**Background**

We sell camera toys online and want a palm-sized camera quadcopter for first-time pilots aged 14 and up. It should look like a small film-crew aircraft. Most returns in this class come from transit damage, dead batteries and broken parts after a first crash. We plan 100,000 a year at a retail price of about 40 dollars. The craft with its battery, without handset, should cost no more than 12 dollars to make.

**Goals**

- Ready to fly from the box, with no assembly by the buyer.
- Six minutes of hover on a 3.7 V supply, drawing no more than 15 W.
- Live picture on the buyer's phone, 640 x 480 at 15 frames a second or better.
- Camera that can be set before take-off, from level to at least 75 degrees down. It keeps its setting in flight, and 0.05 N m against either end of its travel does no damage.
- Battery changed without tools, and impossible to insert upside down.
- A blocked propeller must not burn out a motor.

**Constraints**

- With propellers at any angle it fits a tray 155 mm wide, 140 mm long and 80 mm high.
- Flying mass up to 60 g.
- At least 14 mm between camera and floor at every camera setting.
- Landing on one foot at 1 m/s does no damage. After a 1 m fall onto a hard floor it should still fly.
- Used dry, indoors and in still air outdoors.
- Works with our 2.4 GHz handset. The battery charges outside the craft from our micro-USB lead.
- The maker is a toy moulder. Its presses don't reliably fill housing walls under 1.0 mm. Soldering is done in its board shop only, so neither the final line nor our repair desk can solder.

# The design

## What the brief asks of the structure

I size at the 60 g limit. A landing at 1 m/s on one foot, stopped over 10 mm by flex and tipping, is 0.060 × 1² / (2 × 0.010) = 3 N. A 1 m fall carries 0.060 × 9.81 × 1 = 0.59 J, or 59 N over the same 10 mm. The first must leave no mark. The second is twenty times worse and will be hard to meet at this weight.

## Layout: a rigid H with the body on top

| Choice | Taken | Alternative, and why it loses |
|---|---|---|
| Packing | Rigid frame, 140 × 127 mm over the discs | Folding arms: the tray already holds the open craft, and four hinges add cost and play |
| Arms | Aluminium tube, 6 × 0.5 | Hollow ABS with 1.0 walls: 15 mm across for equal stiffness, and twice the weight |
| Drive | Brushed motor, propeller on its shaft | Brushless: six transistors a motor where a brushed one needs one and a diode; the cost aim rules it out |
| Camera tilt | By hand, against friction | Servo: more weight and cost, and the brief only asks for a setting before take-off |
| Battery | Pack that slides out at the tail | Loose cell on a plug behind a hatch: a soft pouch in the buyer's hand, and a lead that can be pinched |

Two side tubes carry the rotors, at 88 mm across the craft and 74.8 mm along it. Two arms run up into the body in planes tilted 41.3°, in which they sweep 12° forward. The metal stays in view, which gives the film-crew look.

## Lift from one cell

Propellers are 52 mm across. A 40 mm one would need 52/40 = 1.3 times the induced power for the same lift, and 15 W leaves no room for that.

| Axis | Needs | Has |
|---|---|---|
| Four rotors | 1.1 mN m each at 31,000 rpm | 716 motor: 1.1 mN m rated, 2.3 peak |
| Camera tilt | under 0.4 mN m (4 g, 10 mm off its axis) | about 9 mN m of O-ring friction, estimated |

Each motor lifts 25 g on a stiff 3.7 V, so 100 g in all. The pieces add up to 57 g and the leads to about 1 g, so I plan the drive for 58 g. After the drop in pack and leads, the four should still lift 1.4 to 1.6 times that. Diagonal pairs turn the same way, so their torques cancel.

The cell is 400 mAh at 25C, and 50C in bursts, which gives 10 A and 20 A. Full throttle takes 4 × 1.7 = 6.8 A, and peak torque 13.6 A, under the protection module's 15 A.

## Joining tube to plastic

Each tube end lies in a split octagonal sleeve, 8 mm across flats, so about 1.0 mm of ABS surrounds it. Four of its flats are 3.5 mm wide; at 3.2 the slanting ones between them would leave only 0.94. A spigot from the lower half fills the cross hole in the tube's lower wall, and a post from the upper half fills the one above. A screw from below pulls the halves together. They stand 0.15 mm apart, so the screw squeezes the tube. Spigot and post also set each pod's position, so the saw cut needn't: the seat runs 0.5 mm past the side tube's end.

The arm's largest moment is at its peg in the body, 52 mm from the foot: 3 × 52 = 156 N mm. Its weakest section, at the square hole in the tee, keeps about 3.9 mm³ of section modulus. Even with the full 156 N mm there it would see 40 MPa, against a yield of about 170 MPa.

## The camera ball

The ball is 19 mm across and turns on its own 3 mm trunnions. An O-ring of 1 mm cord sits in a 0.8 mm gap round the right trunnion. This 20% squeeze holds the setting, whatever spring the yoke has. A lug on the left arm runs in a notch of the ball and stops it at 4° up and 86° down. At 0.05 N m the lug takes 50 / 2.75 = 18 N over 2.7 mm² of root, or 7 MPa.

## A pack that can't go in wrong

The pack slides on two rails onto a two-pin connector. A tongue under its floor catches behind a rib, and pinching it toward the pull tab frees it. A key rib meets the deck if the pack is upside down. The charging socket is on the pack's nose, which the bay covers in flight.

## Wires inside the tubes

Each motor's pair climbs a channel in the leg, runs along the side tube, leaves by a 4.5 mm hole and goes up the arm. Beside a post there is (5.0 − 3.16) / 2 = 0.92 mm for a 0.7 mm lead, and coned noses part the leads as the halves close. Keyed plugs fit through the hole, so the final line never solders.

The flight board stands on posts of the lower shell and of the deck that roofs the battery bay. It holds each motor to 3.4 A and stops all four when one takes over 2.5 A for 0.2 s. The video board lies in the belly over five vents, and its chip compresses the 640 × 480 picture. Both cameras plug into it by flex: the one in the ball, and one in the belly that senses drift.

## Materials and processes at 100,000 a year

| Pieces | Material | Process | What it asks of the shape |
|---|---|---|---|
| Shells, deck, button, grille | ABS | Injection moulding | Walls 1.0, flat webs 1.1, drafted ribs |
| Tees, pod caps, legs, bracket, ball | ABS | Injection moulding | Joints split so that the halves draw straight; three slides for the leg's windows, and one for the neck screw in each half of the bracket |
| Pack case and base | ABS | Injection moulding, ultrasonic weld | Flat joint at the rim |
| Tail lens | PC, smoked | Injection moulding | Wall of about 1.3 mm |
| Propellers | PA6 | Injection moulding | Blunt 0.35 mm edges |
| Tubes | Aluminium 6063-T6 | Sawn and drilled | Square ends, round holes |
| Lens disc, liner; film; pads and collar | PC; PET; foam | Die-cut | Flat outlines |
| Boards | FR4 | Etched, reflowed | – |
| Motors, cell, protection module, cameras, connectors, switch, barometer, antenna sleeve, O-ring, screws | – | Bought | – |

One cap and one leg serve all four corners, which saves six moulds. All 27 screws are 1.4 mm thread-forming, in four lengths.

## Assembly and repair

1. Close the ball round its camera and the bracket round the ball, then screw the neck to the lower shell.
2. Fit the video board and plug in both flexes. Fit the deck with the flight board, whose battery leads are already soldered.
3. Thread each motor's plug through the loose tubes, then build the pods and close the tee.
4. Lay both side frames on the lower shell's spigots and plug in the motors.
5. Snap and screw on the upper shell, press on the propellers and slide in the pack.

A propeller pulls off by hand. A motor needs no soldering, but its plug can't pass the spigots, so the side frame has to come apart.

## Check against the brief

| Target | Verdict |
|---|---|
| 155 × 140 × 80 mm | Met: 140 × 127 × 70; transit drops in the tray are to be tested |
| 60 g | To be weighed: 58 estimated, without the larger cell, stronger tubes and guards; only 2 g are left for these and for mouldings that run heavy |
| Ready from the box | Missed as wired: no assembly is left, since propellers and pack are fitted, but the video board would empty the pack in transit. Its supply needs a switch (see below) |
| 6 minutes | Missed as sized: 0.4 Ah / 4 A is 6 minutes to an empty cell, with no reserve. Keeping a fifth back takes a cell of 0.4 / 0.8 = 0.5 Ah, and a longer pack and bay to hold it; the cell alone adds about 2 g, which must be saved elsewhere, or hover passes 15 W |
| 3.7 V, 15 W in hover | To be tested: 4 A × 3.7 V = 14.8 W |
| Picture | To be tested: the camera gives 640 × 480, but the frame rate is unproven |
| Tilt to 75° down | Met: 86° |
| Holds its setting; stops take 0.05 N m | To be tested: friction is estimated; the lug sees 7 MPa and the ball's notch 20 |
| 14 mm under the camera | Met: 16 mm at the worst setting, about 62° down, where the bezel's edge is lowest |
| 1 m/s landing | To be tested: tubes hold, ABS sockets unproven |
| 1 m fall | Missed: 59 N × 40 mm = 2.4 N m at the arm's hole in the tee, where the tube yields near 0.66. A tube may bend or a socket break; both unscrew. Arms and side tubes need up to 2.4 / 0.66 = 3.6 times the strength, with sockets to match, or the feet a longer, springy stop; which mix fits into 60 g and 15 W has to be worked out and drop-tested |
| Battery change and keying | Met: unlatched by hand; upside down, pack and key need 11.1 + 0.9 = 12.0 mm in a bay of 11.3. The tongue's strain over repeated changes has to be worked out |
| Blocked propeller | Missed below about 2.5 / 4.2 = 60% throttle: a stalled motor takes too little to trip the current cut-out and heats on, so the limit must follow the throttle. Above that, the cut-out is to be tested |
| Handset, micro-USB charging | Charging met: micro-USB socket and charger are in the pack; radio link to be tested |
| Dry use | Met: open vents, no seals |
| 1.0 mm walls | Met: 1.0 in general, and 4.04 − 3.00 = 1.04 on the sleeves' slanting flats |
| No soldering on the line | Met: boards, battery leads and cell tabs are soldered in the board shop, and the repair desk swaps whole units at their plugs |
| 12 dollars | Not costed: parts, moulding and labour must be priced before release. Brushed motors, sawn tube, shared pod mouldings and hand tilt serve it |

Two more weak spots remain. The propellers have no guards, and only drawing the pack cuts the supply completely. I accept neither. Nothing in the model switches off the video board, whose 0.2 A empties the pack in 0.4 / 0.2 = 2 hours. That supply needs a switch, and the remaining standby drain has to be worked out for storage. Nor can blades stay bare at 31,000 rpm near a beginner's fingers and eyes. Each propeller needs a guard, for which the tray leaves (140 − 127) / 2 = 6.5 mm beyond the discs; its weight and drag have to be worked out, and the weight saved elsewhere. Four bare ABS rings of 1.0 × 1.5 mm, 56 mm across, already come to 1.1 g, while hover reaches 15 W at 58 × (15 / 14.8)^(2/3) = 58.5 g.

The model that follows doesn't have the larger cell, the strength for the 1 m fall or the guards yet. All three hold up its release, since the moulds depend on them; so do the supply switch and the stall limit.

design.py (build123d, millimetres) builds the pieces and their assembly, and ends with product, the parts list, where each made piece names the folder of its shop programs. Its other words: bodies: what moves as one, the first standing still; joins: how the copies of a body hold; joints: a tree, each at 0 in the pose drawn; after: joints that move first; holds_by: the pair that keeps a setting, or hand, or load; flexible: thin and springy; stops: copies that meet at the end of a range; cables: drawn only; order: each copy with the way it comes from, and how far; show: about six seconds of the product at work; comes_out: pulls right out; limbs: a latch, tab or flap that bends as part of its piece; yearly: how many are made in a year; spec: the ratings, loads, sizes and flows of such a product; drives: what moves each axis; tools: tool points with their payload; balances: it walks, flies, swims or balances. Part 1 of 3:

FILE: design.py
"""Palm-sized camera quadcopter on an H-frame of aluminium tubes. +x is the craft's left, and the nose points to -y."""

import math
from functools import cache

from build123d import *


WALL = 1.0
FLAT = 1.1  # flat webs that the melt has far to run through
DRAFT = 0.7  # degrees, on ribs, posts and bores

# Screws: 1.4 pan-head, thread-forming
SCREW_D, SCREW_HEAD_D, SCREW_HEAD_H = 1.4, 2.7, 1.15
LONG, SHORT, FRAME_SCREW, ARM_SCREW = 5, 4, 6, 8  # lengths
PILOT_D, CLOSE_D, CLEAR_D, COUNTERBORE_D = 1.1, 1.5, 1.6, 2.9
POST_D, BOSS_D = 3.0, 4.8

# Frame
ROTOR_X, ROTOR_Y = 44, 37.4
TUBE_Z = 26.8
TUBE_D, TUBE_WALL = 6, 0.5
CROSS_HOLE_D, WIRE_HOLE_D = 3.2, 4.5  # a motor's plug passes the wire hole
PEG_D, PEG_NOSE, SPIGOT_TOP = 3.16, 0.35, 1.65  # spigot and post in a cross hole; they meet this far below the tube's axis
SLEEVE, SLEEVE_FLAT = 8, 3.5  # octagon: across flats, and the width of the square-on flats, which keeps the slanting ones 1.0 clear of the tube
SLEEVE_SEAT, SLEEVE_BOSS = 3.7, 4.9  # screw seat and end of its boss, from the tube's axis
GRIP = 0.15  # a sleeve's halves and its post stand off by this, so that the screw squeezes the tube
ARM_RISE, ARM_SWEEP = 41.3, 12  # degrees
ARM_Y = 2.2  # where the arm's axis meets the side tube's
ARM_FROM, ARM_TO = 3.9, 40.3  # ends of the arm tube along its axis
TEE_LENGTH, TEE_BRANCH = 21.4, 11.3
TEE_SCREW, BRANCH_SCREW = 7.7, 8.2
TEE_WEB = 4
SOCKET_FROM, SOCKET_SCREW = 28.5, 34.8  # along the arm
SOCKET_SEAT, SOCKET_BOSS = 6.1, 6.7  # screw seat and end of its boss, below the arm's axis

# Pods: +y points along the side tube
POD_D, CROWN_D, POD_TOP, POD_BORE = 10, 9.6, 34.2, 7.8
CROWN_SLOTS, CROWN_SLOT_W, CROWN_SLOT_Z = 8, 1.6, 31.4
POD_SLEEVE, POD_SCREW, POD_TUBE_END = 13.5, 9.6, 5.4
POD_TUBE_ROOM = 0.5  # beyond the tube's sawn end, since spigot and post set the pod's place
LEG_STEP, LEG_STEP_D, LEG_BLEND = 14.5, 9.6, 2.4
LEG_SHIN = (4, 0.03 - LEG_STEP_D / 2, 1.9)  # half width, outer edge, inner face
LEG_FOOT = (1.85, -2.7, -0.1)
SHIN_WALL = 1.25
WINDOW_W, WINDOW_FROM, WINDOW_TO, WINDOW_X = 1.4, 15.7, 21.7, 2.75
DUCT_W, DUCT_TO = 1.8, 5.4  # wire channel up the inboard side
LOOP_W, LOOP_OUT, LOOP_FROM, LOOP_TO = 5.2, 6.2, 24, 30
LOOP_IN, LOOP_GAP, LOOP_ROOT = 5.15, 0.65, 28.6  # the loop's straps stand free of the cap up to their root
LUG_W, LUG_Z, LUG_BARB, LUG_PLAY = 2.7, 25.1, 0.35, 0.05
RIB_W, CRUSH, LEG_RIBS = 1, 0.09, (67, 113, 203, 337)

# 716 coreless motor
MOTOR_D, MOTOR_L, MOTOR_TOP = 7, 16.5, 32.9
SHAFT_D, SHAFT_OUT = 1, 5.4
CAP_CEILING = MOTOR_TOP + 0.2  # room for a long can
MOTOR_LEAD_D = 0.7  # 28 AWG

# Propeller
HUB_D, HUB_FROM, HUB_TO, BLADE_Z = 3.8, 34.7, 40.3, 37.3
CONING = 1.7  # degrees by which the blades rise toward their tips
# radius, chord in plan, thickness, pitch angle
BLADE = [(1, 2.8, 1.0, 28), (4, 4.9, 0.9, 25), (8, 6.4, 0.8, 20), (13.5, 6.8, 0.75, 16), (19, 6.2, 0.7, 13), (23, 4.6, 0.7, 12), (25.2, 2.7, 0.65, 11),
         (26, 1.1, 0.6, 11)]
CAMBER = 0.02  # of the chord
HUB_BORE, HUB_FLATS = 1.06, 0.92  # three flats in the bore bite on the shaft
BLADE_EDGE = 0.35
# name, side, end, turned from the side tube, hand (1 is anticlockwise from above)
ROTORS = [("front left", 1, -1, -13, -1), ("front right", -1, -1, 6, 1), ("rear right", -1, 1, 14, -1), ("rear left", 1, 1, 19, 1)]

# Body: its seam is a plane that falls toward the tail. "Levels" are heights above that plane.
SEAM_Z, BODY_TILT = 49.1, 13.5
PAST = 4  # each half is drawn this far past the seam, and trimmed
# y, half width at the seam, height of the section, fullness
HOOD = [(-39, 7.2, 8, 2.1), (-35, 9.5, 10.4, 2.1), (-30, 11.7, 14.3, 2.05), (-24, 13.6, 17.5, 2), (-17, 15.1, 19.6, 2), (-9, 16.1, 20.3, 2.1),
        (0, 16.3, 20.3, 2.2), (8, 15.6, 19.8, 2.3), (17, 14, 19.3, 2.3)]
BELLY = [(8, 2.3), (9.6, 2.3), (11.6, 2.3), (13.4, 2.3), (14.8, 2.4), (15.4, 2.6), (15.1, 2.8), (13.8, 2.8)]  # depth and fullness under each of these but the last
SPINE = [(-37.7, 54), (-37.1, 58.2), (-35.4, 61.6), (-32.6, 64.6), (-28.8, 67.1), (-24.4, 68.7), (-16, 69.6), (-5.5, 68.5), (5.5, 65.6), (15.2, 61.7),
         (20, 59.4)]
CROWN_X, CROWN_DROP = 20, 3.7  # the roof's camber
BEAD = [(0.02, 7.8), (0.1, 8), (0.2, 8.2), (0.3, 8.2), (0.4, 8.1), (0.5, 8.2), (0.6, 8.5), (0.7, 8.9), (0.8, 9.4), (0.91, 10)]  # share of the spine, and x
BEAD_W, BEAD_H = 0.6, 0.25  # along each edge of the roof panel
HOOD_PLAN = [(20, -42), (20, -1.2), (12.8, 4.7), (10.5, 15.2)]
BELLY_PLAN = [(20, -47), (20, -1.2), (12, 5.4)]
BELLY_RAKE = 12  # degrees
# y, half width at the seam and at the roof, roof height, shoulder radius, floor height, chamfer
TAIL = [(1, 13.6, 12.3, 60.4, 3, 35.9, 2.4), (11, 13.6, 12.3, 61.6, 3, 34.6, 2.4), (31.5, 13.4, 12.4, 53.7, 3, 32.1, 2.4), (35.3, 12, 11.8, 51, 2.2, 31.6, 1.4)]
TAIL_END, TAIL_CAMBER, TAIL_RAKE = TAIL[-1][0], 0.8, 14
ARCH_Y, ARCH_R = 32.3, 21  # hollow of the roof's rear edge
FLOOR_NOTCH_Y, FLOOR_NOTCH_W = 29.5, 14
CATCH_PAD = (26.4, 30.6, 5, 2.6)  # stiffens the floor under the pack's catch: y, height, half width, half length
EAR_BASE, EAR_TIP = (12.5, 21.4, 31.2, 6), (18.2, 24.6, 28.4, 2)  # x, from y, to y, half height
GUSSET = [(-6.7, 1.4), (-6.7, 12.6), (-3.8, 10.6), (1.3, 1.4)]  # out from and above the socket's screw
CHIN = [(-41, 57.5), (-35, 56.1), (-31, 54.9), (-27, 52.9), (-22.5, 49.4), (-19, 45.2), (-16.8, 41), (-15.5, 37), (-15, 32)]
RECESS = [(0, -36.1), (7.3, -35.4), (10.1, -30), (11.1, -24), (10.8, -20), (8.8, -16.4), (5, -15)]
SKIRT_Y = -21  # the shell is hollow behind this
TURRET_Y, TURRET_Z, TURRET_D = 8, 30.5, 12.8
WELL_W, WELL_FROM, WELL_TO, WELL_Z = 14.8, -32.3, -24.3, 63  # recess of the nose grille
GRILLE_Y, FINS, FIN_PITCH = -24.8, 7, 1.95
FIN_ROOT, FIN_TIP, FIN_OUT = 1.3, 0.7, 2.9
VENT_W, VENT_PITCH, VENT_FROM, VENT_TO = 0.8, 1.8, 16.4, 28.4
# each slot: (column, y) from the front
VENTS = [[(0.5, VENT_FROM), (0.5, VENT_TO)], [(1.5, VENT_FROM), (1.5, 20.4), (4.5, 25)], [(2.5, VENT_FROM), (2.5, 19.5), (4.5, 22.6)],
         [(3.5, VENT_FROM), (3.5, 18.5)], [(4.5, VENT_FROM), (4.5, 19.9)],
         [(1.5, 23.1), (1.5, VENT_TO)], [(2.5, 24.7), (2.5, VENT_TO)], [(3.5, 26.2), (3.5, VENT_TO)]]
LENS_TOP, LENS_FOOT = (54, 31.3, 19), (44, 35, 70)  # tail lens: z, y at its middle, radius in plan
LENS_T, LENS_SILL, LENS_ARCH = 1.4, 45.8, 1.6
DIMPLE_D, DIMPLE_PITCH = 0.8, (1.55, 1.15)
BUTTON_Y, BUTTON_D, BUTTON_Z, BUTTON_SLOPE = 3.5, 7.8, 66.1, 17
BUTTON_ARM_Z, BUTTON_PEG_Y, BUTTON_PEG_D, BUTTON_TRAVEL = 63.6, -10, 1.6, 0.25
SHELL_SCREWS = [(13.5, -0.4), (15, 26.4)]
SHELL_SEAT = 2.2  # screw seat below the seam
SHELL_PEG, NOSE_TABS = (2.9, 0.8), [(11.3, -31), (13.9, -23)]  # locate the upper shell: diameter and length; x at the skin, and y
HOOK_W, HOOK_Y, HOOK_BARB = 4, -30.7, 0.4  # holds the nose down by the floor of the grille's recess
BELLY_VENTS, BELLY_VENT_PITCH, BELLY_VENT_Y, BELLY_VENT_L = 5, 2.2, -5, 9  # under the video board
ANTENNA_AT, ANTENNA_HOLE_D = (-6.5, 19), 1.2
ANTENNA_D, ANTENNA_SLEEVE, ANTENNA_SLEEVE_Z = 0.6, (1.8, 1.5), 34.75

# Battery bay and pack, along the seam
PACK_W, PACK_FROM, PACK_TO, PACK_FLOOR, PACK_ROOF = 21.1, -9, 29.5, -6.5, 4.6
PLAY, BAY_ROOF = 0.2, PACK_ROOF + 0.15
CELL, INSULATOR, LINER, TAB_X = (18, 30, 8), (17, 7, 1), (16.8, 14, 0.25), 5
TONGUE_W, TONGUE_ROOT, TONGUE_TIP, TONGUE_HOOK = 12, 18, 40, 2
TONGUE_T, TONGUE_TOP, TONGUE_LIFT = (1.8, 1.25), -6.55, 5.3  # thickness at root and barb; degrees until it meets the case
CATCH_AT, CATCH_LEVEL, BARB, CATCH_PLAY = 29.6, -7.85, 0.7, 0.3
PULL_TIP, PULL_T, GRIP_RIBS, GRIP_RIB_H = 39, 1.2, (34.4, 36.2), 0.5  # the tab that is pinched against the tongue
KEY_X, KEY_FROM, KEY_H = -8.4, -3, 0.9  # meets the deck if the pack is upside down
RAIL_X, RAIL_END, RAIL_RAMP, GUIDES_Y = 9.7, 29, 19, (8, 19)
DECK_FROM, DECK_TO, DECK_SCREW = -12.6, 26, (12.1, -14.5)
DECK_LUG_Z, KEEPER, DECK_WINDOW_W, DECK_WINDOWS = 53.2, (11.3, 21), 16, [(-5.5, 1.2), (6.8, 23)]
CONNECTOR, FLANGE = (7, 3.6, 4.2), (9.6, 1.2, -10.7)  # the flange's width, thickness and place
PIN_D, PIN_PITCH, PIN_L, PIN_LEVEL, FUNNEL = 1, 2.5, 4, 1.7, 0.45
STRIP, USB, USB_LEVEL = (18.8, 0.8, 8.25), (7.5, 2.5), -2.6  # the protection module's board, and its micro-USB socket

# Boards
BOARD_T = 0.8
FLIGHT_Z = 58.6
FLIGHT_PLAN = [(7, -27.6), (10.5, -25), (10.5, 7), (8, 10.8)]
LAMP_Y, LAMP_NOTCH = -26.3, (4.6, 3)  # in the floor under the grille's fins
FLIGHT_SCREWS = [(8.2, -22.6), (8.2, 4)]
MOTOR_SOCKETS = [(2.7, -21.2), (-2.7, -21.2), (-2.7, -16.6), (2.7, -16.6)]
LINK_SOCKET, SUPPLY_HOLES, RADIO_ANTENNA = (7.7, -16), [(-8, -14.2), (-8, -18.8)], (5.5, 8.6)
PLUG_PITCH, SOCKET_DEPTH, SOCKET_H, PLUG_TOP, PLUG_TIGHT = 1.25, 3.2, 4.2, 5.2, 0.03
PLUS_PIN = -PLUG_PITCH / 2  # x of a motor socket's pin 1, which is the cell's plus
TAIL_LAMP = (2.4, 9.6)  # under the rear edge, facing the tail lens
BAROMETER_AT, BAROMETER = (-7.2, -1), (2.5, 2, 0.95)
FOAM, FOAM_COLLAR = (6.3, 1.5), (3.3, 1.5)  # side and thickness of the cover; window and thickness of the collar under it
SWITCH, PLUNGER_D, PLUNGER_TOP = (3, 2.5, 1.2), 1.5, 1.6  # B3U-1000P
VIDEO_W, VIDEO_FROM, VIDEO_TO, VIDEO_LEVEL = 18, -9, 12.5, -7.9
VIDEO_LEDGES, VIDEO_MID = (-8.5, 9), (VIDEO_FROM + VIDEO_TO) / 2
# on the video board, which lies face down; the flex sockets are on its back, and open toward its ends
FLEX_SOCKETS, FLEX_MOUTH, LINK_HOLE, LINK_PITCH, WIFI_ANTENNA = (-7.2, 7.2), 1.9, (-7.4, -3.6), 1.27, (6.5, 9.4)

# Camera: sizes about the ball's centre
BALL_Y, BALL_Z, BALL_D = -29.7, 27.9, 19
CAMERA_UP, CAMERA_TILT = 4, 90  # degrees
BEZEL_D, BEZEL_OUT, DISC_D, DISC_T, PUPIL_D = 12, 10.4, 9.4, 0.5, 3
FILM_T, FILM_TAB = 0.1, (4, 8.2, 42)  # width, reach, degrees from straight down
CHEEK_D, CHEEK_X, TRUNNION_D = 7, 10.3, 3
RING_D, RING_CORD, RING_GLAND, RING_SEAT = 2.8, 1, 4.6, 1.2  # O-ring that brakes the tilt, squeezed 20% between trunnion and gland
STOP_IN, STOP_OUT, STOP_ANGLE = 2.1, 3.4, 44  # sector lug that ends the tilt
FLEX_W, FLEX_SLOT = 4.4, (48, -58)
FLEX_STRANDS, FLEX_PITCH, FLEX_T, FLEX_TIP = 10, 0.4, 0.3, 6.6
BALL_SCREW_X, BALL_SEAT = 5.4, 1.4
MODULE = (6.5, 2.4, 6, 2.6)  # base width and height, barrel diameter and height
MODULE_KEYS = (2.2, 2.6, 4.4)  # ribs that hold the square base: offset, width and height
YOKE_IN, YOKE_OUT, YOKE_H, YOKE_BACK, YOKE_R = 10.4, 12.6, 7, 12.3, 8
STEM_W, STEM_FRONT = 9.2, 9.5
NECK_Y, NECK_D, COLLAR_D, COLLAR_FROM, COLLAR_TO = 5.7, 12, 13, 15, 20.6
NECK_SCREW_X, NECK_SEAT_Z, NECK_RIB, COLLAR_SCREW = 3.6, 55.6, (5.8, -23.6), (4.4, 18.1)

UP = (Align.CENTER, Align.CENTER, Align.MIN)
DOWN = (Align.CENTER, Align.CENTER, Align.MAX)
sin = lambda degrees: math.sin(math.radians(degrees))
cos = lambda degrees: math.cos(math.radians(degrees))
tan = lambda degrees: math.tan(math.radians(degrees))
seam = lambda y, level=0: SEAM_Z - y * tan(BODY_TILT) + level / cos(BODY_TILT)
paired = lambda points: [(side * x, *rest) for x, *rest in points for side in (1, -1)]
symmetric = lambda half: [*half, *((-x, y) for x, y in reversed(half) if x)]

SEAM = Plane((0, 0, SEAM_Z), x_dir=(1, 0, 0), z_dir=(0, sin(BODY_TILT), cos(BODY_TILT)))
ARM_WAY = Vector(-cos(ARM_SWEEP) * cos(ARM_RISE), -sin(ARM_SWEEP), cos(ARM_SWEEP) * sin(ARM_RISE))
ARM = Plane((ROTOR_X, ARM_Y, TUBE_Z), x_dir=Vector(0, 0, 1).cross(ARM_WAY), z_dir=ARM_WAY)  # the left arm: z along it, x level
SOCKET_POST = ARM.offset(SOCKET_SCREW).origin
BRANCH = Plane((0, -ARM_Y, 0), x_dir=(-sin(ARM_SWEEP), cos(ARM_SWEEP), 0), z_dir=(cos(ARM_SWEEP), sin(ARM_SWEEP), 0))  # the arm as the left tee sees it
TEE_SCREWS = [(0, TEE_SCREW), (0, -TEE_SCREW), tuple(BRANCH.offset(BRANCH_SCREW).origin)[:2]]
NECK_TOP = Plane((0, 0, seam(BALL_Y, -WALL) - BALL_Z), z_dir=SEAM.z_dir)  # the recess's ceiling, from the ball's centre
TAIL_FACE = Plane((0, TAIL_END, seam(TAIL_END)), x_dir=(1, 0, 0), z_dir=(0, cos(TAIL_RAKE), -sin(TAIL_RAKE)))
GROUND_CAMERA = Pos(0, TURRET_Y, TURRET_Z + WALL) * Rot(X=180)
BUTTON_FACE = Plane((0, 0, BUTTON_Z - BUTTON_ARM_Z), z_dir=(0, sin(BUTTON_SLOPE), cos(BUTTON_SLOPE)))


# Features that many pieces share

def pin(at, d, root, tip, draft=DRAFT):
    """An upright post or core pin: d across at its tip, and thicker toward its root."""
    return Solid.make_cone(d / 2, d / 2 + abs(tip - root) * tan(draft), abs(tip - root), Plane((*at, tip), z_dir=(0, 0, root - tip)))


def peg(at, d, root, tip, nose=PEG_NOSE):
    """An upright post with a conical nose, which finds its hole and parts the leads."""
    way = math.copysign(1, root - tip)
    return pin(at, d, root, tip + way * nose, 0.8) + Solid.make_cone(d / 2 - nose, d / 2, nose, Plane((*at, tip), z_dir=(0, 0, way)))


def bore(at, d, start, end):
    """An upright cylinder."""
    return Solid.make_cylinder(d / 2, abs(end - start), Plane((*at, min(start, end))))


def pilot(at, mouth, depth):
    """The cored hole for a screw, with its lead-in; a negative depth goes down."""
    way = math.copysign(1, depth)
    return bore(at, PILOT_D, mouth, mouth + depth) + Solid.make_cone(SCREW_D / 2 + 0.3, PILOT_D / 2, 0.45, Plane((*at, mouth - 0.3 * way), z_dir=(0, 0, way)))


def screw_way(at, seat, depth, length=2.5, d=CLEAR_D):
    """Counterbore below the seat and clearance hole above it."""
    return pin(at, COUNTERBORE_D, seat - depth, seat) + bore(at, d, seat, seat + length)


def rib(x, y, size, level, foot=30):
    """An upright rib whose top lies parallel to the seam."""
    top = seam(y - size[1] / 2, level) + 0.5
    with BuildPart() as made:
        with BuildSketch(Plane.XY.offset(top)), Locations((x, y)):
            Rectangle(*size)
        extrude(amount=foot - top, taper=-DRAFT)
        split(bisect_by=SEAM.offset(level), keep=Keep.BOTTOM)
    return made.part


def half_sleeve(plane, side, start, end):
    """Half of an octagonal sleeve along the plane's z, on that side of its xz."""
    r, flat = SLEEVE / 2, SLEEVE_FLAT / 2
    with BuildPart() as made:
        with BuildSketch(plane.offset(start)):
            Polygon(*symmetric([(r, 0), (r - 0.06, side * flat), (flat, side * r)])[::side], align=None)
        extrude(amount=end - start, dir=plane.z_dir)
    return made.part


def tube_seat(plane, start, end, d=TUBE_D):
    return Solid.make_cylinder(d / 2, end - start, plane.offset(start))


def camera_keys():
    """Four ribs that clock a camera module by its square base, in the module's coordinates."""
    across, width, height = MODULE_KEYS
    with BuildPart() as keys:
        with BuildSketch(Plane.XY.offset(-height)), GridLocations(2 * across, MODULE[0] + width + 0.04, 2, 2):
            Rectangle(WALL, width)
        extrude(amount=height + 0.3, taper=-0.5)
        with BuildSketch(Plane.XY.offset(-height)):
            Rectangle(3 * MODULE[0], MODULE[0] + 0.8)
        extrude(amount=0.6, taper=40, mode=Mode.SUBTRACT)
    return keys.part


def both_sides(shape):
    return [shape, shape.mirror(Plane.YZ)]


# The body's skin. Each function gives the outside, or with an inset the room inside.

def hull(rows, side, inset):
    """The rounded front of the body, above (side 1) or below (-1) the seam."""
    lean, grid, wires = 0.04, [], []
    for y, half, high, n in rows:
        quarter = [(half + lean * PAST, -PAST)]
        for turn in (0, 12, 25, 38, 51, 64, 77, 90):
            h = high * sin(turn) ** (2 / n)
            quarter.append(((half - lean * h) * cos(turn) ** (2 / n), h))
        grid.append([Vector(x, y, seam(y) + side * h) for x, h in quarter + [(-x, h) for x, h in quarter[-2::-1]]])
    for i, row in enumerate(grid):
        points = []
        for j, point in enumerate(row):
            along = row[min(j + 1, len(row) - 1)] - row[max(j - 1, 0)]
            out = Vector(along.Z, 0, -along.X).normalized() * side
            aft = grid[min(i + 1, len(grid) - 1)][j] - grid[max(i - 1, 0)][j]
            points.append(point - out * inset * math.hypot(1, out.dot(aft) / aft.Y))
        wires.append(Wire([Edge.make_spline(points, parameters=list(range(len(points)))), Edge.make_line(points[-1], points[0])]))
    return Solid.make_loft(wires)


def roof(inset):
    """All that lies under the cambered panel which runs from the nose over the hump."""
    line, steps, wires = Edge.make_spline([(0, *p) for p in SPINE]), 14, []
    for x in (-CROWN_X, 0, CROWN_X):
        drop = inset + CROWN_DROP * abs(x) / CROWN_X
        points = [line @ (k / steps) + (line % (k / steps)).cross(Vector(drop, 0, 0)) + Vector(x, 0, 0) for k in range(steps + 1)]
        rest = Wire.make_polygon([points[-1], (x, points[-1].Y, 25), (x, points[0].Y, 25), points[0]], close=False)
        wires.append(Wire([Edge.make_spline(points, parameters=list(range(steps + 1))), *rest.edges()]))
    return Solid.make_loft(wires)


def roof_bead():
    """The raised left edge of the roof panel."""
    line, wires = Edge.make_spline([(0, *p) for p in SPINE]), []
    for share, x in BEAD:
        inward = (line % share).cross(Vector(1, 0, 0))
        foot = line @ share + inward * CROWN_DROP * (x / CROWN_X) ** 2
        outline = symmetric([(BEAD_W / 2 + 0.15, 1.8 * WALL), (BEAD_W / 2, -BEAD_H)])
        wires.append(Wire.make_polygon([foot + Vector(x + across, 0, 0) + inward * depth for across, depth in outline]))
    return Solid.make_loft(wires)


def tail(side, inset):
    """The squarer rear of the body, round the battery bay."""
    rows = [(TAIL[0][0] + inset, *TAIL[0][1:]), *TAIL[1:]] + [(TAIL_END + 3, *TAIL[-1][1:])] * bool(inset)
    wires = []
    for y, half, top_half, top, radius, floor, chamfer_ in rows:
        half, top_half, top, floor, z = half - inset, top_half - inset, top - 1.1 * inset, floor + inset, seam(min(y, TAIL_END))
        if side > 0:
            wide = half + (half - top_half) * PAST / (top - z)
            foot, eave = Vector(wide, y, z - PAST), Vector(top_half, y, top - TAIL_CAMBER)
            other = lambda p: Vector(-p.X, p.Y, p.Z)
            face = Face(Wire([Edge.make_line(foot, eave), Edge.make_three_point_arc(eave, (0, y, top), other(eave)), Edge.make_line(other(eave), other(foot)),
                              Edge.make_line(other(foot), foot)]))
            wires.append(face.fillet_2d(radius - inset, face.vertices().group_by(Axis.Z)[-1]).outer_wire())
        else:
            cut = chamfer_ - 0.6 * inset
            wires.append(Wire.make_polygon([(x, y, h) for x, h in symmetric([(half + 0.1, z + PAST), (half - 0.2, floor + cut), (half - 0.2 - cut, floor)])]))
    return Solid.make_loft(wires, ruled=True)


@cache
def canopy(inset):
    """The body above the seam."""
    with BuildPart() as plan:
        with BuildSketch(Plane.XY.offset(seam(0) - 2 * PAST)):
            Polygon(*symmetric(HOOD_PLAN), align=None)
            offset(amount=0.15 - inset, kind=Kind.INTERSECTION)
        extrude(amount=32, taper=1.2)
    with BuildPart() as well:
        back = WELL_TO + (GRILLE_Y - WELL_TO) * inset / WALL
        with BuildSketch(Plane.XY.offset(WELL_Z - inset)), Locations((0, back)):
            Rectangle(WELL_W - 0.2 + 2 * inset, back - WELL_FROM + inset, align=(Align.CENTER, Align.MAX))
        extrude(amount=10, taper=-1)
    with BuildPart() as body:
        add(hull(HOOD, 1, inset))
        add(roof(inset), mode=Mode.INTERSECT)
        add(plan.part, mode=Mode.INTERSECT)
        add(tail(1, inset))
        add(well.part, mode=Mode.SUBTRACT)
    return body.part


@cache
def keel(inset):
    """The body below the seam, with the recess for the camera's neck and the turret."""
    with BuildPart() as plan:
        with BuildSketch(Plane((0, 14 * tan(BELLY_RAKE), seam(3) + 14))):
            Polygon(*symmetric(BELLY_PLAN), align=None)
            offset(amount=-inset, kind=Kind.INTERSECTION)
        extrude(amount=35, dir=(0, -sin(BELLY_RAKE), -cos(BELLY_RAKE)))
    with BuildPart() as chin:
        with BuildSketch(Plane.YZ.shift_origin((0, 0.85 * inset, 0.55 * inset))):
            with BuildLine():
                Spline(*CHIN)
                Polyline(CHIN[-1], (CHIN[0][0], CHIN[-1][1]), CHIN[0])
            make_face()
        extrude(amount=20, both=True)
    with BuildPart() as recess:
        with BuildSketch(Plane.XY.offset(seam(RECESS[0][1]) + 2)) as outline:
            Polygon(*symmetric(RECESS), align=None)
            fillet(outline.vertices(), 2.5)
            offset(amount=inset)
        extrude(amount=-30, taper=-DRAFT)
        if inset < WALL:
            split(bisect_by=SEAM.offset(inset - WALL), keep=Keep.BOTTOM)
        else:
            with Locations((0, SKIRT_Y, SEAM_Z)):
                Box(40, 25, 40, align=(Align.CENTER, Align.MAX, Align.CENTER))
    with BuildPart() as turret:
        add(pin((0, TURRET_Y), TURRET_D - 0.2 - 2 * inset, TURRET_Z + 8, TURRET_Z + inset, 1.5))
        if not inset:
            fillet(turret.edges().sort_by(Axis.Z)[0], 0.7)
    with BuildPart() as body:
        add(hull([(y, half, *below) for (y, half, *_), below in zip(HOOD, BELLY)], -1, inset))
        add(plan.part, mode=Mode.INTERSECT)
        add(roof(inset), mode=Mode.INTERSECT)
        add(chin.part, mode=Mode.SUBTRACT)
        add(recess.part, mode=Mode.SUBTRACT)
        add(tail(-1, inset))
        add(turret.part)
    return body.part


@cache
def under_seam():
    """All that lies below the joint of the shells, which steps to the arms' axes at the sockets."""
    across = Plane(ARM.origin, x_dir=Vector(ARM_WAY.X, ARM_WAY.Y, 0), z_dir=(0, 0, 1))
    flat = math.hypot(ARM_WAY.X, ARM_WAY.Y)
    with BuildPart() as step:
        with BuildSketch(across), Locations((flat * (SOCKET_FROM - 6), 0)):
            Rectangle(flat * (ARM_TO - SOCKET_FROM + 8), SLEEVE + 0.5, align=(Align.MIN, Align.CENTER))
        extrude(amount=40)
    with BuildPart() as under:
        with Locations(SEAM):
            Box(120, 160, 60, align=DOWN)
        add(both_sides(step.part), mode=Mode.SUBTRACT)
        add(both_sides(split(step.part, Plane(ARM.origin, z_dir=ARM.y_dir), Keep.BOTTOM, mode=Mode.PRIVATE)))
    return under.part


def ear(side):
    """Half of the left tail ear, which houses a screw."""
    sections = [Wire.make_polygon([(x, a, seam(a)), (x, b, seam(b)), (x, b - 0.1 * h, seam(b) + side * h), (x, a + 0.1 * h, seam(a) + side * h)])
                for x, a, b, h in (EAR_BASE, EAR_TIP)]
    return Solid.make_loft(sections, ruled=True)


def vent_slots():
    with BuildPart() as made:
        with BuildSketch(Plane.XY.offset(seam(VENT_TO, 8))):
            for slot in VENTS:
                points = [(column * VENT_PITCH, y) for column, y in slot]
                add(Face(Wire.make_polygon(points, close=False).offset_2d(VENT_W / 2)) if len(points) > 2 else SlotCenterPoint(
                    (Vector(points[0]) + Vector(points[1])) / 2, points[1], VENT_W, mode=Mode.PRIVATE))
            mirror(about=Plane.YZ)
        extrude(amount=14, dir=(0, 0, 1))
    return made.part


# Body mouldings

@cache
def make_upper_shell():
    post, tip = tuple(SOCKET_POST)[:2], SOCKET_POST.Z - SPIGOT_TOP + GRIP
    with BuildPart() as keepers:  # hold the deck's rear end down
        with BuildSketch(Plane.XY.offset(seam(KEEPER[1] + WALL, BAY_ROOF))), Locations(*paired([KEEPER])):
            Rectangle(3.4, WALL)
        extrude(amount=12, taper=-DRAFT)
        split(bisect_by=SEAM.offset(BAY_ROOF + WALL + 0.05), keep=Keep.TOP)
    with BuildPart() as gusset:
        with BuildSketch(Plane(SOCKET_POST - ARM.x_dir * 1.9, x_dir=Vector(-ARM_WAY.X, -ARM_WAY.Y, 0), z_dir=ARM.x_dir)):
            Polygon(*GUSSET, align=None)
        extrude(amount=1.7, dir=-ARM.x_dir)
        split(bisect_by=Plane(ARM.origin + ARM.y_dir, z_dir=ARM.y_dir), keep=Keep.TOP)
    with BuildPart() as posts:
        for at in paired(SHELL_SCREWS[:1]):
            add(pin(at, POST_D + 0.1, SEAM_Z + 14, SEAM_Z - 2))
        add(pin((0, BUTTON_PEG_Y), POST_D, BUTTON_ARM_Z + 7, BUTTON_ARM_Z + FLAT))
        add(pin((0, BUTTON_PEG_Y), BUTTON_PEG_D, BUTTON_ARM_Z + FLAT, BUTTON_ARM_Z - 0.5, 0.1))
        split(bisect_by=SEAM, keep=Keep.TOP)
        add(keepers.part)
        add(canopy(WALL / 2), mode=Mode.INTERSECT)
    with BuildPart() as shell:
        add(canopy(0))
        add(both_sides(roof_bead()))
        add(under_seam(), mode=Mode.SUBTRACT)
        add(both_sides(half_sleeve(ARM, 1, SOCKET_FROM, ARM_TO + 3.5)))
        add(both_sides(gusset.part) + both_sides(ear(1)))
        add(canopy(WALL), mode=Mode.SUBTRACT)
        add(both_sides(tube_seat(ARM, SOCKET_FROM - 1, ARM_TO + 4)), mode=Mode.SUBTRACT)
        add(posts.part)
        add(both_sides(peg(post, PEG_D - 0.1, SOCKET_POST.Z + 5.4, tip) & tube_seat(ARM, SOCKET_FROM - 3, ARM_TO, TUBE_D + 1).fuse(half_space(ARM))))
        add(both_sides(pilot(post, tip, SOCKET_POST.Z - SOCKET_SEAT + ARM_SCREW + 0.6 - tip)), mode=Mode.SUBTRACT)
        for at in paired(SHELL_SCREWS):
            add(peg(at, SHELL_PEG[0], seam(at[1]) + 0.5, seam(at[1]) - SHELL_PEG[1], 0.3))
            add(pilot(at, seam(at[1]) - SHELL_PEG[1], LONG - SHELL_SEAT + SHELL_PEG[1] + 0.5), mode=Mode.SUBTRACT)
        add(bore((0, BUTTON_Y), BUTTON_D + 2 * PLAY, BUTTON_Z - 4, BUTTON_Z + 4), mode=Mode.SUBTRACT)
        add(vent_slots(), mode=Mode.SUBTRACT)
        with Locations((0, LAMP_Y + 0.6, WELL_Z)):
            Box(*LAMP_NOTCH, 2.5 * WALL, mode=Mode.SUBTRACT)
        with Locations((0, HOOK_Y + 0.05, WELL_Z)):
            Box(HOOK_W + 0.5, WALL + HOOK_BARB + 0.15, 2.5 * WALL, align=(Align.CENTER, Align.MAX, Align.CENTER), mode=Mode.SUBTRACT)
        add(bore((0, ARCH_Y + ARCH_R), 2 * ARCH_R, seam(TAIL_END, PACK_ROOF + 2), SEAM_Z + 10), mode=Mode.SUBTRACT)
    return shell.part


def socket_gap():
    """What the left socket's lower half stands off from the upper."""
    with BuildPart() as gap:
        with Locations(ARM.offset(SOCKET_FROM - 1)):
            Box(SLEEVE + 0.2, 2 * GRIP, ARM_TO - SOCKET_FROM + 3, align=UP)
    return gap.part


def half_space(plane):
    """A block below the plane's xz."""
    return Solid.make_box(20, 15, 50, plane.shift_origin(plane.origin - plane.x_dir * 10 - plane.y_dir * 15))


HOOK_FOOT, HOOK_CATCH = (HOOK_Y - 0.1, seam(HOOK_Y) - 2), (HOOK_Y, WELL_Z + 0.05)  # ends of the hook's back: y, z


def nose_hook():
    """Snaps through the floor of the grille's recess, where a blade can free it."""
    (foot, low), (back, high) = HOOK_FOOT, HOOK_CATCH
    with BuildPart() as hook:
        with BuildSketch(Plane.YZ):
            Polygon((foot - WALL, low), HOOK_FOOT, HOOK_CATCH, (back + HOOK_BARB, high), (back + HOOK_BARB, high + 0.3), (back - 0.3, high + 1.2),
                    (back - WALL + 0.02, high + 1.2), align=None)
        extrude(amount=HOOK_W, both=True)
        with BuildSketch(Plane.XY.offset(high + 2)), Locations((0, HOOK_Y)):
            Rectangle(HOOK_W, 4)
        extrude(amount=low - high - 3, taper=-DRAFT, mode=Mode.INTERSECT)
    return hook.part


def hook_window():
    """The room of the mould's blade that forms the hook's barb."""
    with BuildPart() as window:
        with BuildSketch(Plane.YZ):
            Polygon(HOOK_FOOT, (HOOK_Y + WALL + 0.1, HOOK_FOOT[1]), (HOOK_Y + WALL, HOOK_CATCH[1]), HOOK_CATCH, align=None)
        extrude(amount=HOOK_W / 2 + 0.15, both=True)
    return window.part


def nose_tabs():
    """Stand inside the upper shell's wall, and keep the seam flush."""
    with BuildPart() as tabs:
        for x, y in NOSE_TABS:
            with BuildSketch(Plane.XZ.offset(-y)), Locations((x, seam(y))):
                Polygon((-2.9, -0.6), (0, -0.6), (0, 0), (-1.8, 1.8), (-2.8, 1.8), align=None)
            extrude(amount=WALL / 2, both=True)
        add(canopy(WALL + 0.1), mode=Mode.INTERSECT)
    return both_sides(tabs.part)


@cache
def make_lower_shell():
    post, seat = tuple(SOCKET_POST)[:2], SOCKET_POST.Z - SOCKET_SEAT
    neck_screws = paired([(NECK_SCREW_X, BALL_Y + NECK_Y)])
    with BuildPart() as catch:  # square toward the pack's barb, and ramped toward the mouth
        with BuildSketch(Plane.YZ), Locations((CATCH_AT + CATCH_PLAY, CATCH_LEVEL)):
            Polygon((0, 0), (0, -1.3), (2.9, -1.3), (2.9, -0.75), (0.8, 0), align=None)
        extrude(amount=RAIL_X, both=True)
    with BuildPart() as inner:
        for x, _ in paired([(RAIL_X, 0)]):
            add(rib(x, 11, (WALL, 43), PACK_FLOOR - 0.05))
        split(bisect_by=Plane(SEAM.location * Pos(0, RAIL_END, PACK_FLOOR - 0.05) * Rot(X=-RAIL_RAMP)), keep=Keep.BOTTOM)
        for x, y in paired([(VIDEO_W / 2 - 0.3, y) for y in VIDEO_LEDGES]):
            add(rib(x, y, (2, WALL), VIDEO_LEVEL - BOARD_T))
        for x, y in paired([(PACK_W / 2 + PLAY + 1.3, y) for y in GUIDES_Y]):
            add(rib(x, y, (2.4, WALL), 0))
        add(SEAM * catch.part)
        for at in paired(SHELL_SCREWS[:1]):
            add(split(pin(at, BOSS_D, 32, SEAM_Z + 2, 0.5), SEAM, Keep.BOTTOM, mode=Mode.PRIVATE))
        for at in paired([DECK_SCREW]):
            add(pin(at, POST_D + 0.2, 40, DECK_LUG_Z))
        add(pin((0, TURRET_Y), MODULE[2] + 2 * WALL, TURRET_Z + 0.7, TURRET_Z + WALL + 2))
        add(GROUND_CAMERA * Rot(Z=90) * camera_keys())
        add(bore((0, TURRET_Y), MODULE[2] + 0.1, TURRET_Z + WALL, TURRET_Z + 4), mode=Mode.SUBTRACT)
        add(keel(WALL / 2), mode=Mode.INTERSECT)
    with BuildPart() as on_ceiling:
        for at in paired(FLIGHT_SCREWS[:1]):
            add(pin(at, POST_D + 0.2, SEAM_Z, FLIGHT_Z))
        for at in neck_screws:
            add(pin(at, POST_D + 0.6, SEAM_Z, NECK_SEAT_Z))
        add(rib(0, RECESS[0][1] + 1.1, (9, WALL), 1, SEAM_Z))
        for x, y in paired([NECK_RIB]):
            add(rib(x, y, (WALL, 18), 1.3, SEAM_Z))
        add([nose_hook(), *nose_tabs()])
        split(bisect_by=SEAM.offset(-WALL / 2), keep=Keep.TOP)
    with BuildPart() as mouth:
        with BuildSketch(Plane.XY.offset(TURRET_Z - 3)):
            Polygon(*symmetric([(FLOOR_NOTCH_W / 2, FLOOR_NOTCH_Y), (PACK_W / 2, FLOOR_NOTCH_Y + 3.4), (PACK_W / 2, TAIL_END + 2)]), align=None)
        extrude(amount=9)
        with Locations(TAIL_FACE):
            Box(30, 30, 5, align=UP)
    with BuildPart() as shell:
        add(keel(0))
        add(under_seam(), mode=Mode.INTERSECT)
        add(both_sides(half_sleeve(ARM, -1, SOCKET_FROM, ARM_TO + 0.5)) + both_sides(ear(-1)))
        add(both_sides(pin(post, BOSS_D, SOCKET_POST.Z, SOCKET_POST.Z - SOCKET_BOSS) & half_space(ARM)))
        with BuildSketch(Plane.XY.offset(CATCH_PAD[1])), Locations((0, CATCH_PAD[0])):
            SlotOverall(2 * CATCH_PAD[2] - 1, 2 * CATCH_PAD[3] - 1)
        extrude(amount=2.8, taper=-15)
        add(keel(WALL), mode=Mode.SUBTRACT)
        add(inner.part)
        add(on_ceiling.part)
        add([mouth.part, *both_sides(socket_gap())], mode=Mode.SUBTRACT)
        add(both_sides(tube_seat(ARM, SOCKET_FROM - 1, ARM_TO + 4)), mode=Mode.SUBTRACT)
        add(both_sides(peg(post, PEG_D - 0.04, seat + 0.1, SOCKET_POST.Z - SPIGOT_TOP)))  # holds the side frame until the canopy is on
        add(both_sides(pin(post, COUNTERBORE_D, seat - 2, seat) + pin(post, CLOSE_D, seat, SOCKET_POST.Z - SPIGOT_TOP + 0.1)), mode=Mode.SUBTRACT)
        for at in paired(SHELL_SCREWS):
            add([screw_way(at, seam(at[1]) - SHELL_SEAT, 14), bore(at, SHELL_PEG[0] + 0.1, seam(at[1]) - SHELL_PEG[1] - 0.05, seam(at[1]) + 1)],
                mode=Mode.SUBTRACT)
        add(hook_window(), mode=Mode.SUBTRACT)
        with BuildSketch(Plane.XY.offset(TURRET_Z)), Locations((0, BELLY_VENT_Y)), GridLocations(BELLY_VENT_PITCH, 0, BELLY_VENTS, 1):
            SlotOverall(BELLY_VENT_L, WALL, rotation=90)
        extrude(amount=9, mode=Mode.SUBTRACT)
        add([pilot(at, DECK_LUG_Z, -SHORT) for at in paired([DECK_SCREW])], mode=Mode.SUBTRACT)
        add([pilot(at, FLIGHT_Z, BOARD_T - SHORT - 0.6) for at in paired(FLIGHT_SCREWS[:1])], mode=Mode.SUBTRACT)
        add([bore(at, CLEAR_D, SEAM_Z, NECK_SEAT_Z + 1) for at in neck_screws], mode=Mode.SUBTRACT)
        with Locations((0, BALL_Y + NECK_Y + 3.2, seam(BALL_Y + NECK_Y))):
            Box(FLEX_TIP + 0.5, 1.4, 6, mode=Mode.SUBTRACT)
        add([bore((0, TURRET_Y), PUPIL_D, TURRET_Z - 1, TURRET_Z + 2), bore(ANTENNA_AT, ANTENNA_HOLE_D, TURRET_Z, TURRET_Z + 6)], mode=Mode.SUBTRACT)
    return shell.part


def make_nose_grille():
    """Air inlet above the status lamp; the fins point along +z."""
    half, high = WELL_W / 2 + 0.6, 4.2
    with BuildPart() as fin:
        with BuildSketch(Plane.YZ):
            Polygon((0.15, 0), (high - 0.3, 0), (high - 0.6, 0.7), (0.2, FIN_OUT), align=None)
        extrude(amount=FIN_ROOT, both=True)
        with BuildSketch(Plane.XZ):
            Polygon(*symmetric([(FIN_ROOT / 2, 0), (FIN_TIP / 2, FIN_OUT)]), align=None)
        extrude(amount=high, both=True, mode=Mode.INTERSECT)
    with BuildPart() as grille:
        with BuildSketch():
            with BuildLine():
                Polyline((-half + 0.9, high - 0.3), (-half, high - 1.4), (-half, -WALL), (half, -WALL), (half, high - 1.4), (half - 0.9, high - 0.3))
                ThreePointArc((half - 0.9, high - 0.3), (0, high + 0.35), (-half + 0.9, high - 0.3))
            make_face()
        extrude(amount=-FLAT)
        with GridLocations(FIN_PITCH, 0, FINS, 1):
            add(fin.part)
        with BuildSketch(), Locations((0, 1.5)), GridLocations(FIN_PITCH, 0, FINS - 1, 1):
            Rectangle(FIN_PITCH - FIN_ROOT, 2.4)
        extrude(amount=-FLAT, taper=1, mode=Mode.SUBTRACT)
    return grille.part


def lens_face(x, z):
    """y of the tail lens's outer face."""
    ends = [y + r - math.sqrt(r * r - x * x) for _, y, r in (LENS_TOP, LENS_FOOT)]
    return ends[1] + (ends[0] - ends[1]) * (z - LENS_FOOT[0]) / (LENS_TOP[0] - LENS_FOOT[0])


def lens_band(front, back, half=13, heights=(LENS_FOOT[0], LENS_TOP[0])):
    """A band parallel to the tail lens's outer face, between two distances ahead of it."""
    wires = []
    for z in heights:
        near, far = ([Vector(x, lens_face(x, z) - ahead, z) for x in (-half, 0, half)] for ahead in (back, front))
        wires.append(Wire([Edge.make_three_point_arc(*near), Edge.make_line(near[2], far[2]), Edge.make_three_point_arc(*far[::-1]),
                           Edge.make_line(far[0], near[0])]))
    return Solid.make_loft(wires, ruled=True)


def make_tail_lens():
    half = PACK_W / 2 + 1.5
    sill = lambda x: LENS_SILL + LENS_ARCH * (1 - (x / half) ** 2)
    top = lambda x: 52.2 - 3.9 * (x / 10) ** 2
    spots = [(x, z) for x in (k * DIMPLE_PITCH[0] for k in range(-6, 7)) for z in (sill(x) + 0.9 + row * DIMPLE_PITCH[1] for row in range(5)) if z < top(x)]
    with BuildPart() as lens:
        add(lens_band(LENS_T, 0))
        add(tail(1, WALL + 0.02), mode=Mode.INTERSECT)
        with BuildSketch(Plane.XZ.offset(-TAIL_END)):
            with BuildLine():
                ThreePointArc((-half, LENS_SILL), (0, sill(0)), (half, LENS_SILL))
                Polyline((half, LENS_SILL), (half, LENS_FOOT[0] - 1), (-half, LENS_FOOT[0] - 1), (-half, LENS_SILL))
            make_face()
        extrude(amount=8, both=True, mode=Mode.SUBTRACT)
        with Locations(*[Plane((x, lens_face(x, z) - 0.35, z), z_dir=(0, 1, 0)) for x, z in spots]):
            Cone(DIMPLE_D / 2 - 0.2, DIMPLE_D / 2 + 0.25, 0.8, align=UP, mode=Mode.SUBTRACT)
    return lens.part

def make_power_button():
    """A cap on two spring arms; the origin is on its axis, under the arms."""
    reach, stem = BUTTON_PEG_Y - BUTTON_Y, FLIGHT_Z + BOARD_T + PLUNGER_TOP - BUTTON_ARM_Z
    with BuildPart() as hollow:
        add(pin((0, 0), BUTTON_D - 2 * FLAT - 0.1, -1, 4))
        split(bisect_by=BUTTON_FACE.offset(-1.2), keep=Keep.BOTTOM)
    with BuildPart() as button:
        add(pin((0, 0), BUTTON_D - 0.1, 0, 5))
        split(bisect_by=BUTTON_FACE, keep=Keep.BOTTOM)
        fillet(button.edges().sort_by(Axis.Z)[-1], 0.3)
        with Locations(BUTTON_FACE):
            Cone(2.2, 2.9, 0.25, align=DOWN, mode=Mode.SUBTRACT)
        with BuildSketch():
            with Locations((0, reach / 2 - 1)):
                RectangleRounded(6.4, -reach + 1.9, 1.2)
            with Locations((0, reach / 2 + 1)):
                RectangleRounded(4, -reach - 1.9, 0.5, mode=Mode.SUBTRACT)
            with Locations((0, reach)):
                Circle((BUTTON_PEG_D + 0.1) / 2, mode=Mode.SUBTRACT)
        extrude(amount=FLAT)
        add(hollow.part, mode=Mode.SUBTRACT)
        add(pin((0, 0), 1.8, BUTTON_Z - BUTTON_ARM_Z - 0.8, stem))
    return button.part


def deck_block(inset):
    with BuildPart() as block:
        with BuildSketch(Plane.XY.offset(seam(DECK_FROM, PACK_ROOF + 2))), Locations((0, (DECK_FROM + DECK_TO) / 2)):
            Rectangle(PACK_W + 2 * (WALL - inset) + 0.3, DECK_TO - DECK_FROM + 0.4 * inset)
        extrude(amount=-22, taper=-0.5)
        split(bisect_by=SEAM.offset(BAY_ROOF + WALL - inset), keep=Keep.BOTTOM)
    return block.part


def flange_slot():
    """Takes the battery connector's flanges from below, and opens through the roof for the mould."""
    width, thickness, along = FLANGE
    with BuildPart() as slot:
        with Locations(SEAM), Locations(*paired([((width + CONNECTOR[0]) / 4 - 0.05, along)])):
            Box((width - CONNECTOR[0]) / 2 + 0.2, thickness + 0.1, BAY_ROOF + WALL, align=UP)
    return slot.part


@cache
def make_deck():
    """Roof of the battery bay, which carries the connector and the rear of the flight board."""
    with BuildPart() as holder:
        with BuildSketch(Plane.XY.offset(seam(DECK_FROM, BAY_ROOF + WALL))), Locations((0, DECK_FROM + 0.1)):
            Rectangle(FLANGE[0] + 2 * WALL + 0.4, 8, align=(Align.CENTER, Align.MIN))
        extrude(amount=-8, taper=DRAFT)
        with Locations(SEAM), Locations((0, PACK_FROM - 0.1, PIN_LEVEL - 0.5)):
            Box(20, 10, BAY_ROOF + WALL / 2 - PIN_LEVEL + 0.5, align=(Align.CENTER, Align.MAX, Align.MIN), mode=Mode.INTERSECT)
            Box(CONNECTOR[0] + 0.1, 20, 10, mode=Mode.SUBTRACT)
    with BuildPart() as posts:
        for at in paired(FLIGHT_SCREWS[1:]):
            add(pin(at, POST_D + 0.2, SEAM_Z, FLIGHT_Z))
        split(bisect_by=SEAM.offset(BAY_ROOF + WALL / 2), keep=Keep.TOP)
    with BuildPart() as deck:
        add(deck_block(0))
        split(bisect_by=SEAM, keep=Keep.TOP)
        with BuildSketch(Plane.XY.offset(DECK_LUG_Z)):
            for x, y in paired([DECK_SCREW]):
                with Locations((x, y + 1.1)):
                    RectangleRounded(3.8, 6, 1.5)
                with Locations((x, y)):
                    Circle(CLEAR_D / 2, mode=Mode.SUBTRACT)
        extrude(amount=WALL)
        add(deck_block(WALL), mode=Mode.SUBTRACT)
        add(holder.part)
        add(flange_slot(), mode=Mode.SUBTRACT)
        with BuildSketch(Plane.XY.offset(seam(DECK_TO))):
            for start, end in DECK_WINDOWS:
                with Locations((0, (start + end) / 2)):
                    RectangleRounded(DECK_WINDOW_W, end - start, 1.5)
        extrude(amount=16, mode=Mode.SUBTRACT)
        add(posts.part)
        add([pilot(at, FLIGHT_Z, BOARD_T - SHORT - 0.6) for at in paired(FLIGHT_SCREWS[1:])], mode=Mode.SUBTRACT)
    return deck.part


# Frame

def tube(start, end):
    with BuildPart() as made:
        with BuildSketch(Plane.XY.offset(start)):
            Circle(TUBE_D / 2)
            Circle(TUBE_D / 2 - TUBE_WALL, mode=Mode.SUBTRACT)
        extrude(amount=end - start)
    return made.part


def side_tube_holes():
    """Centre, direction, diameter, and whether it goes through both walls. The tube lies along z, with +y up."""
    through = [((0, 0, end * (ROTOR_Y - POD_SCREW)), (0, 1, 0)) for end in (1, -1)]
    through += [((0, 0, end * TEE_SCREW), (sin(ARM_RISE), cos(ARM_RISE), 0)) for end in (1, -1)]
    return [(Vector(at), Vector(way), CROSS_HOLE_D, True) for at, way in through] + [(Vector(), Vector(-cos(ARM_RISE), sin(ARM_RISE), 0), WIRE_HOLE_D, False)]


def arm_tube_holes(side):
    ways = [ARM.to_local_coords(ARM.origin + way) for way in (Vector(sin(ARM_RISE), 0, cos(ARM_RISE)), Vector(0, 0, 1))]
    return [(Vector(0, 0, at), Vector(side * way.X, way.Y, way.Z), CROSS_HOLE_D, True) for at, way in zip((BRANCH_SCREW, SOCKET_SCREW), ways)]


def drilled_tube(start, end, holes):
    with BuildPart() as made:
        add(tube(start, end))
        for at, way, d, through in holes:
            with Locations(Plane(at, z_dir=way)):
                Cylinder(d / 2, 2.4 * TUBE_D, align=Align.CENTER if through else UP, mode=Mode.SUBTRACT)
    return made.part


def make_side_tube():
    return drilled_tube(POD_TUBE_END - ROTOR_Y, ROTOR_Y - POD_TUBE_END, side_tube_holes())


def make_arm_tube_left():
    return drilled_tube(ARM_FROM, ARM_TO, arm_tube_holes(1))


def make_arm_tube_right():
    return drilled_tube(ARM_FROM, ARM_TO, arm_tube_holes(-1))


def sleeve_post(at, z=0):
    """Hangs from the upper half of a sleeve through the tube's upper wall, and takes the screw."""
    tip = z - SPIGOT_TOP + GRIP
    with BuildPart() as made:
        add(peg(at, PEG_D - 0.1, z + TUBE_D / 2 + 0.4, tip))
        add(pilot(at, tip, z - SLEEVE_SEAT + FRAME_SCREW + 0.6 - tip), mode=Mode.SUBTRACT)
    return made.part


def sleeve_spigot(at, z=0):
    """Goes in first: it fills the hole in the tube's lower wall and parts the leads, so that the post can't shear one."""
    return peg(at, PEG_D, z - SLEEVE_SEAT + 0.1, z - SPIGOT_TOP)


def sleeve_screw_way(at, z=0):
    return screw_way(at, z - SLEEVE_SEAT, 2, d=CLOSE_D)


def tee_half(side, hand):
    """The top (side 1) or base (-1) of a tee, split on z = 0: the side tube lies along y."""
    run = Plane.XZ
    root = BRANCH.from_local_coords((SLEEVE / 2 - 0.5, 0, SLEEVE / 2))
    with BuildPart() as tee:
        add(half_sleeve(run, side, -TEE_LENGTH / 2, TEE_LENGTH / 2))
        add(half_sleeve(BRANCH, side, 0, TEE_BRANCH))
        with BuildSketch():
            with BuildLine():
                ends = (SLEEVE / 2 - 0.3, root.Y + TEE_WEB + 1), tuple(root + BRANCH.z_dir * (TEE_WEB + 1.5))[:2]
                RadiusArc(*ends, -1.5 * TEE_WEB)
                Polyline(ends[1], (SLEEVE / 2 - 0.3, root.Y - 0.5), ends[0])
            make_face()
        extrude(amount=1.4, dir=(0, 0, side))
        if side < 0:
            add([pin(at, BOSS_D, -1, -SLEEVE_BOSS) for at in TEE_SCREWS])
        add([tube_seat(run, -TEE_LENGTH, TEE_LENGTH), tube_seat(BRANCH, 0.7, TEE_LENGTH, TUBE_D + 0.02)], mode=Mode.SUBTRACT)
        if side > 0:
            add([sleeve_post(at) for at in TEE_SCREWS])
        else:
            add([sleeve_spigot(at) for at in TEE_SCREWS])
            add([sleeve_screw_way(at) for at in TEE_SCREWS], mode=Mode.SUBTRACT)
            split(bisect_by=Plane.XY.offset(-GRIP), keep=Keep.BOTTOM)
        if hand < 0:
            mirror(about=Plane.YZ, mode=Mode.REPLACE)
    return tee.part


def make_tee_top_left():
    return tee_half(1, 1)


def make_tee_base_left():
    return tee_half(-1, 1)


def make_tee_top_right():
    return tee_half(1, -1)


def make_tee_base_right():
    return tee_half(-1, -1)


# Pods

POD_AXIS = Plane((0, 0, TUBE_Z), x_dir=(-1, 0, 0), z_dir=(0, 1, 0))


def crush_ribs(angles, root, seat, tip, d):
    """Ribs in the pod's bore that hold the motor's can from seat to tip."""
    with BuildPart() as ribs:
        with BuildSketch(Plane.XY.offset(min(root, tip))), Locations(*[Rot(Z=angle) * Pos(MOTOR_D / 2 + 0.05) for angle in angles]):
            Rectangle(1.4, RIB_W)
        extrude(amount=abs(tip - root))
        add(bore((0, 0), d, seat, tip), mode=Mode.SUBTRACT)
        with Locations(Plane((0, 0, tip), z_dir=(0, 0, root - tip))):
            Cone(POD_BORE / 2 - 0.2, MOTOR_D / 2 - 0.1, 0.8, align=UP, mode=Mode.SUBTRACT)
    return ribs.part


def cap_bore():
    return pin((0, 0), POD_BORE - 0.2, TUBE_Z - 1, CAP_CEILING)


def loop_gaps():
    """Behind each strap of the cap's loop."""
    inner = LUG_W / 2 + 0.1
    return both_sides(Solid.make_box(LOOP_W / 2 - inner, LOOP_GAP, LOOP_ROOT - TUBE_Z, Plane((inner, -LOOP_IN, TUBE_Z))))


def make_pod_cap():
    with BuildPart() as slots:
        with BuildSketch(Plane.XY.offset(CROWN_SLOT_Z)), PolarLocations(CROWN_D / 2 - 0.4, CROWN_SLOTS):
            Rectangle(3, CROWN_SLOT_W)
        extrude(amount=POD_TOP - CROWN_SLOT_Z)
    with BuildPart() as loop:
        with BuildSketch(Plane.YZ):
            Polygon((-LOOP_OUT, LOOP_FROM), (-LOOP_IN, LOOP_FROM), (-LOOP_IN, TUBE_Z), (-3.5, TUBE_Z), (-3.5, LOOP_TO + 0.6),
                    (-POD_D / 2, LOOP_TO), (-LOOP_OUT + 0.05, LOOP_ROOT + 0.5), align=None)
        extrude(amount=LOOP_W, both=True)
        with BuildSketch(Plane.XZ) as front:
            Polygon(*symmetric([(LOOP_W / 2, LOOP_FROM), (LOOP_W / 2 - 0.08, LOOP_TO + 1)]), align=None)
            fillet(front.vertices().group_by(Axis.Y)[0], 0.8)
            Polygon(*symmetric([(LUG_W / 2 + 0.1, LUG_Z - LUG_PLAY), (LUG_W / 2 + 0.17, LOOP_TO + 1)]), align=None, mode=Mode.SUBTRACT)
        extrude(amount=LOOP_OUT + 1, mode=Mode.INTERSECT)
    with BuildPart() as cap:
        with Locations((0, 0, TUBE_Z)):
            Cone(POD_D / 2, CROWN_D / 2, POD_TOP - TUBE_Z, align=UP)
        fillet(cap.edges().sort_by(Axis.Z)[-1], 1)
        add(half_sleeve(POD_AXIS, 1, 1, POD_SLEEVE))
        add(loop.part)
        add([cap_bore(), slots.part, bore((0, 0), 3, CAP_CEILING, POD_TOP), *loop_gaps()], mode=Mode.SUBTRACT)
        add([tube_seat(POD_AXIS, POD_TUBE_END - POD_TUBE_ROOM, POD_SLEEVE), tube_seat(POD_AXIS, 0, POD_TUBE_END, 4)], mode=Mode.SUBTRACT)
        add(crush_ribs([(k + 0.5) * 360 / CROWN_SLOTS for k in range(CROWN_SLOTS)], CAP_CEILING, CAP_CEILING, MOTOR_TOP - 3, MOTOR_D - CRUSH))
        add(sleeve_post((0, POD_SCREW), TUBE_Z))
    return cap.part


def shin(inset):
    """The tapering foot, round outside and flat toward the tube."""
    wires = []
    for z in (5.5 * inset, LEG_STEP + inset):
        half, outer, inner = (a + (b - a) * z / LEG_STEP for a, b in zip(LEG_FOOT, LEG_SHIN))
        half, outer, inner = half - inset, outer + inset, inner - inset
        flank = [(half, outer + 0.55 * half), (half, inner - 0.5 * half), (0.72 * half, inner)]
        flats = Wire.make_polygon([(x, y, z) for x, y in symmetric(flank)], close=False)
        wires.append(Wire([Edge.make_three_point_arc(flats @ 1, (0, outer, z), flats @ 0), *flats.edges()]))
    return Solid.make_loft(wires, ruled=True)


def leg_windows():
    """Prisms through the wall: one to each side, and a pair beside the wire channel."""
    prisms = []
    for way, start, across in (((1, 0, 0), 3.2, (0,)), ((-1, 0, 0), 3.2, (0,)), ((0, 1, 0), 1, (WINDOW_X, -WINDOW_X))):
        with BuildPart() as made:
            with BuildSketch(Plane((0, 0, (WINDOW_FROM + WINDOW_TO) / 2), x_dir=(0, 0, 1), z_dir=way).offset(start)), Locations(*[(0, at) for at in across]):
                RectangleRounded(WINDOW_TO - WINDOW_FROM, WINDOW_W, 0.4)
            extrude(amount=30)
        prisms.append(made.part)
    return prisms


def leg_room(grow=0):
    """Motor bore, wire channel and the hollow of the foot."""
    floor = LEG_STEP + WALL - grow
    with BuildPart() as room:
        add(pin((0, 0), POD_BORE - 0.25 + 2 * grow, TUBE_Z + 1, floor))
        with BuildSketch(Plane.XY.offset(floor)):
            Rectangle(DUCT_W - 0.2 + 2 * grow, DUCT_TO - 0.1 + grow, align=(Align.CENTER, Align.MIN))
        extrude(amount=TUBE_Z + 1 - floor, taper=-0.5)
        add(shin(SHIN_WALL - grow))
    return room.part
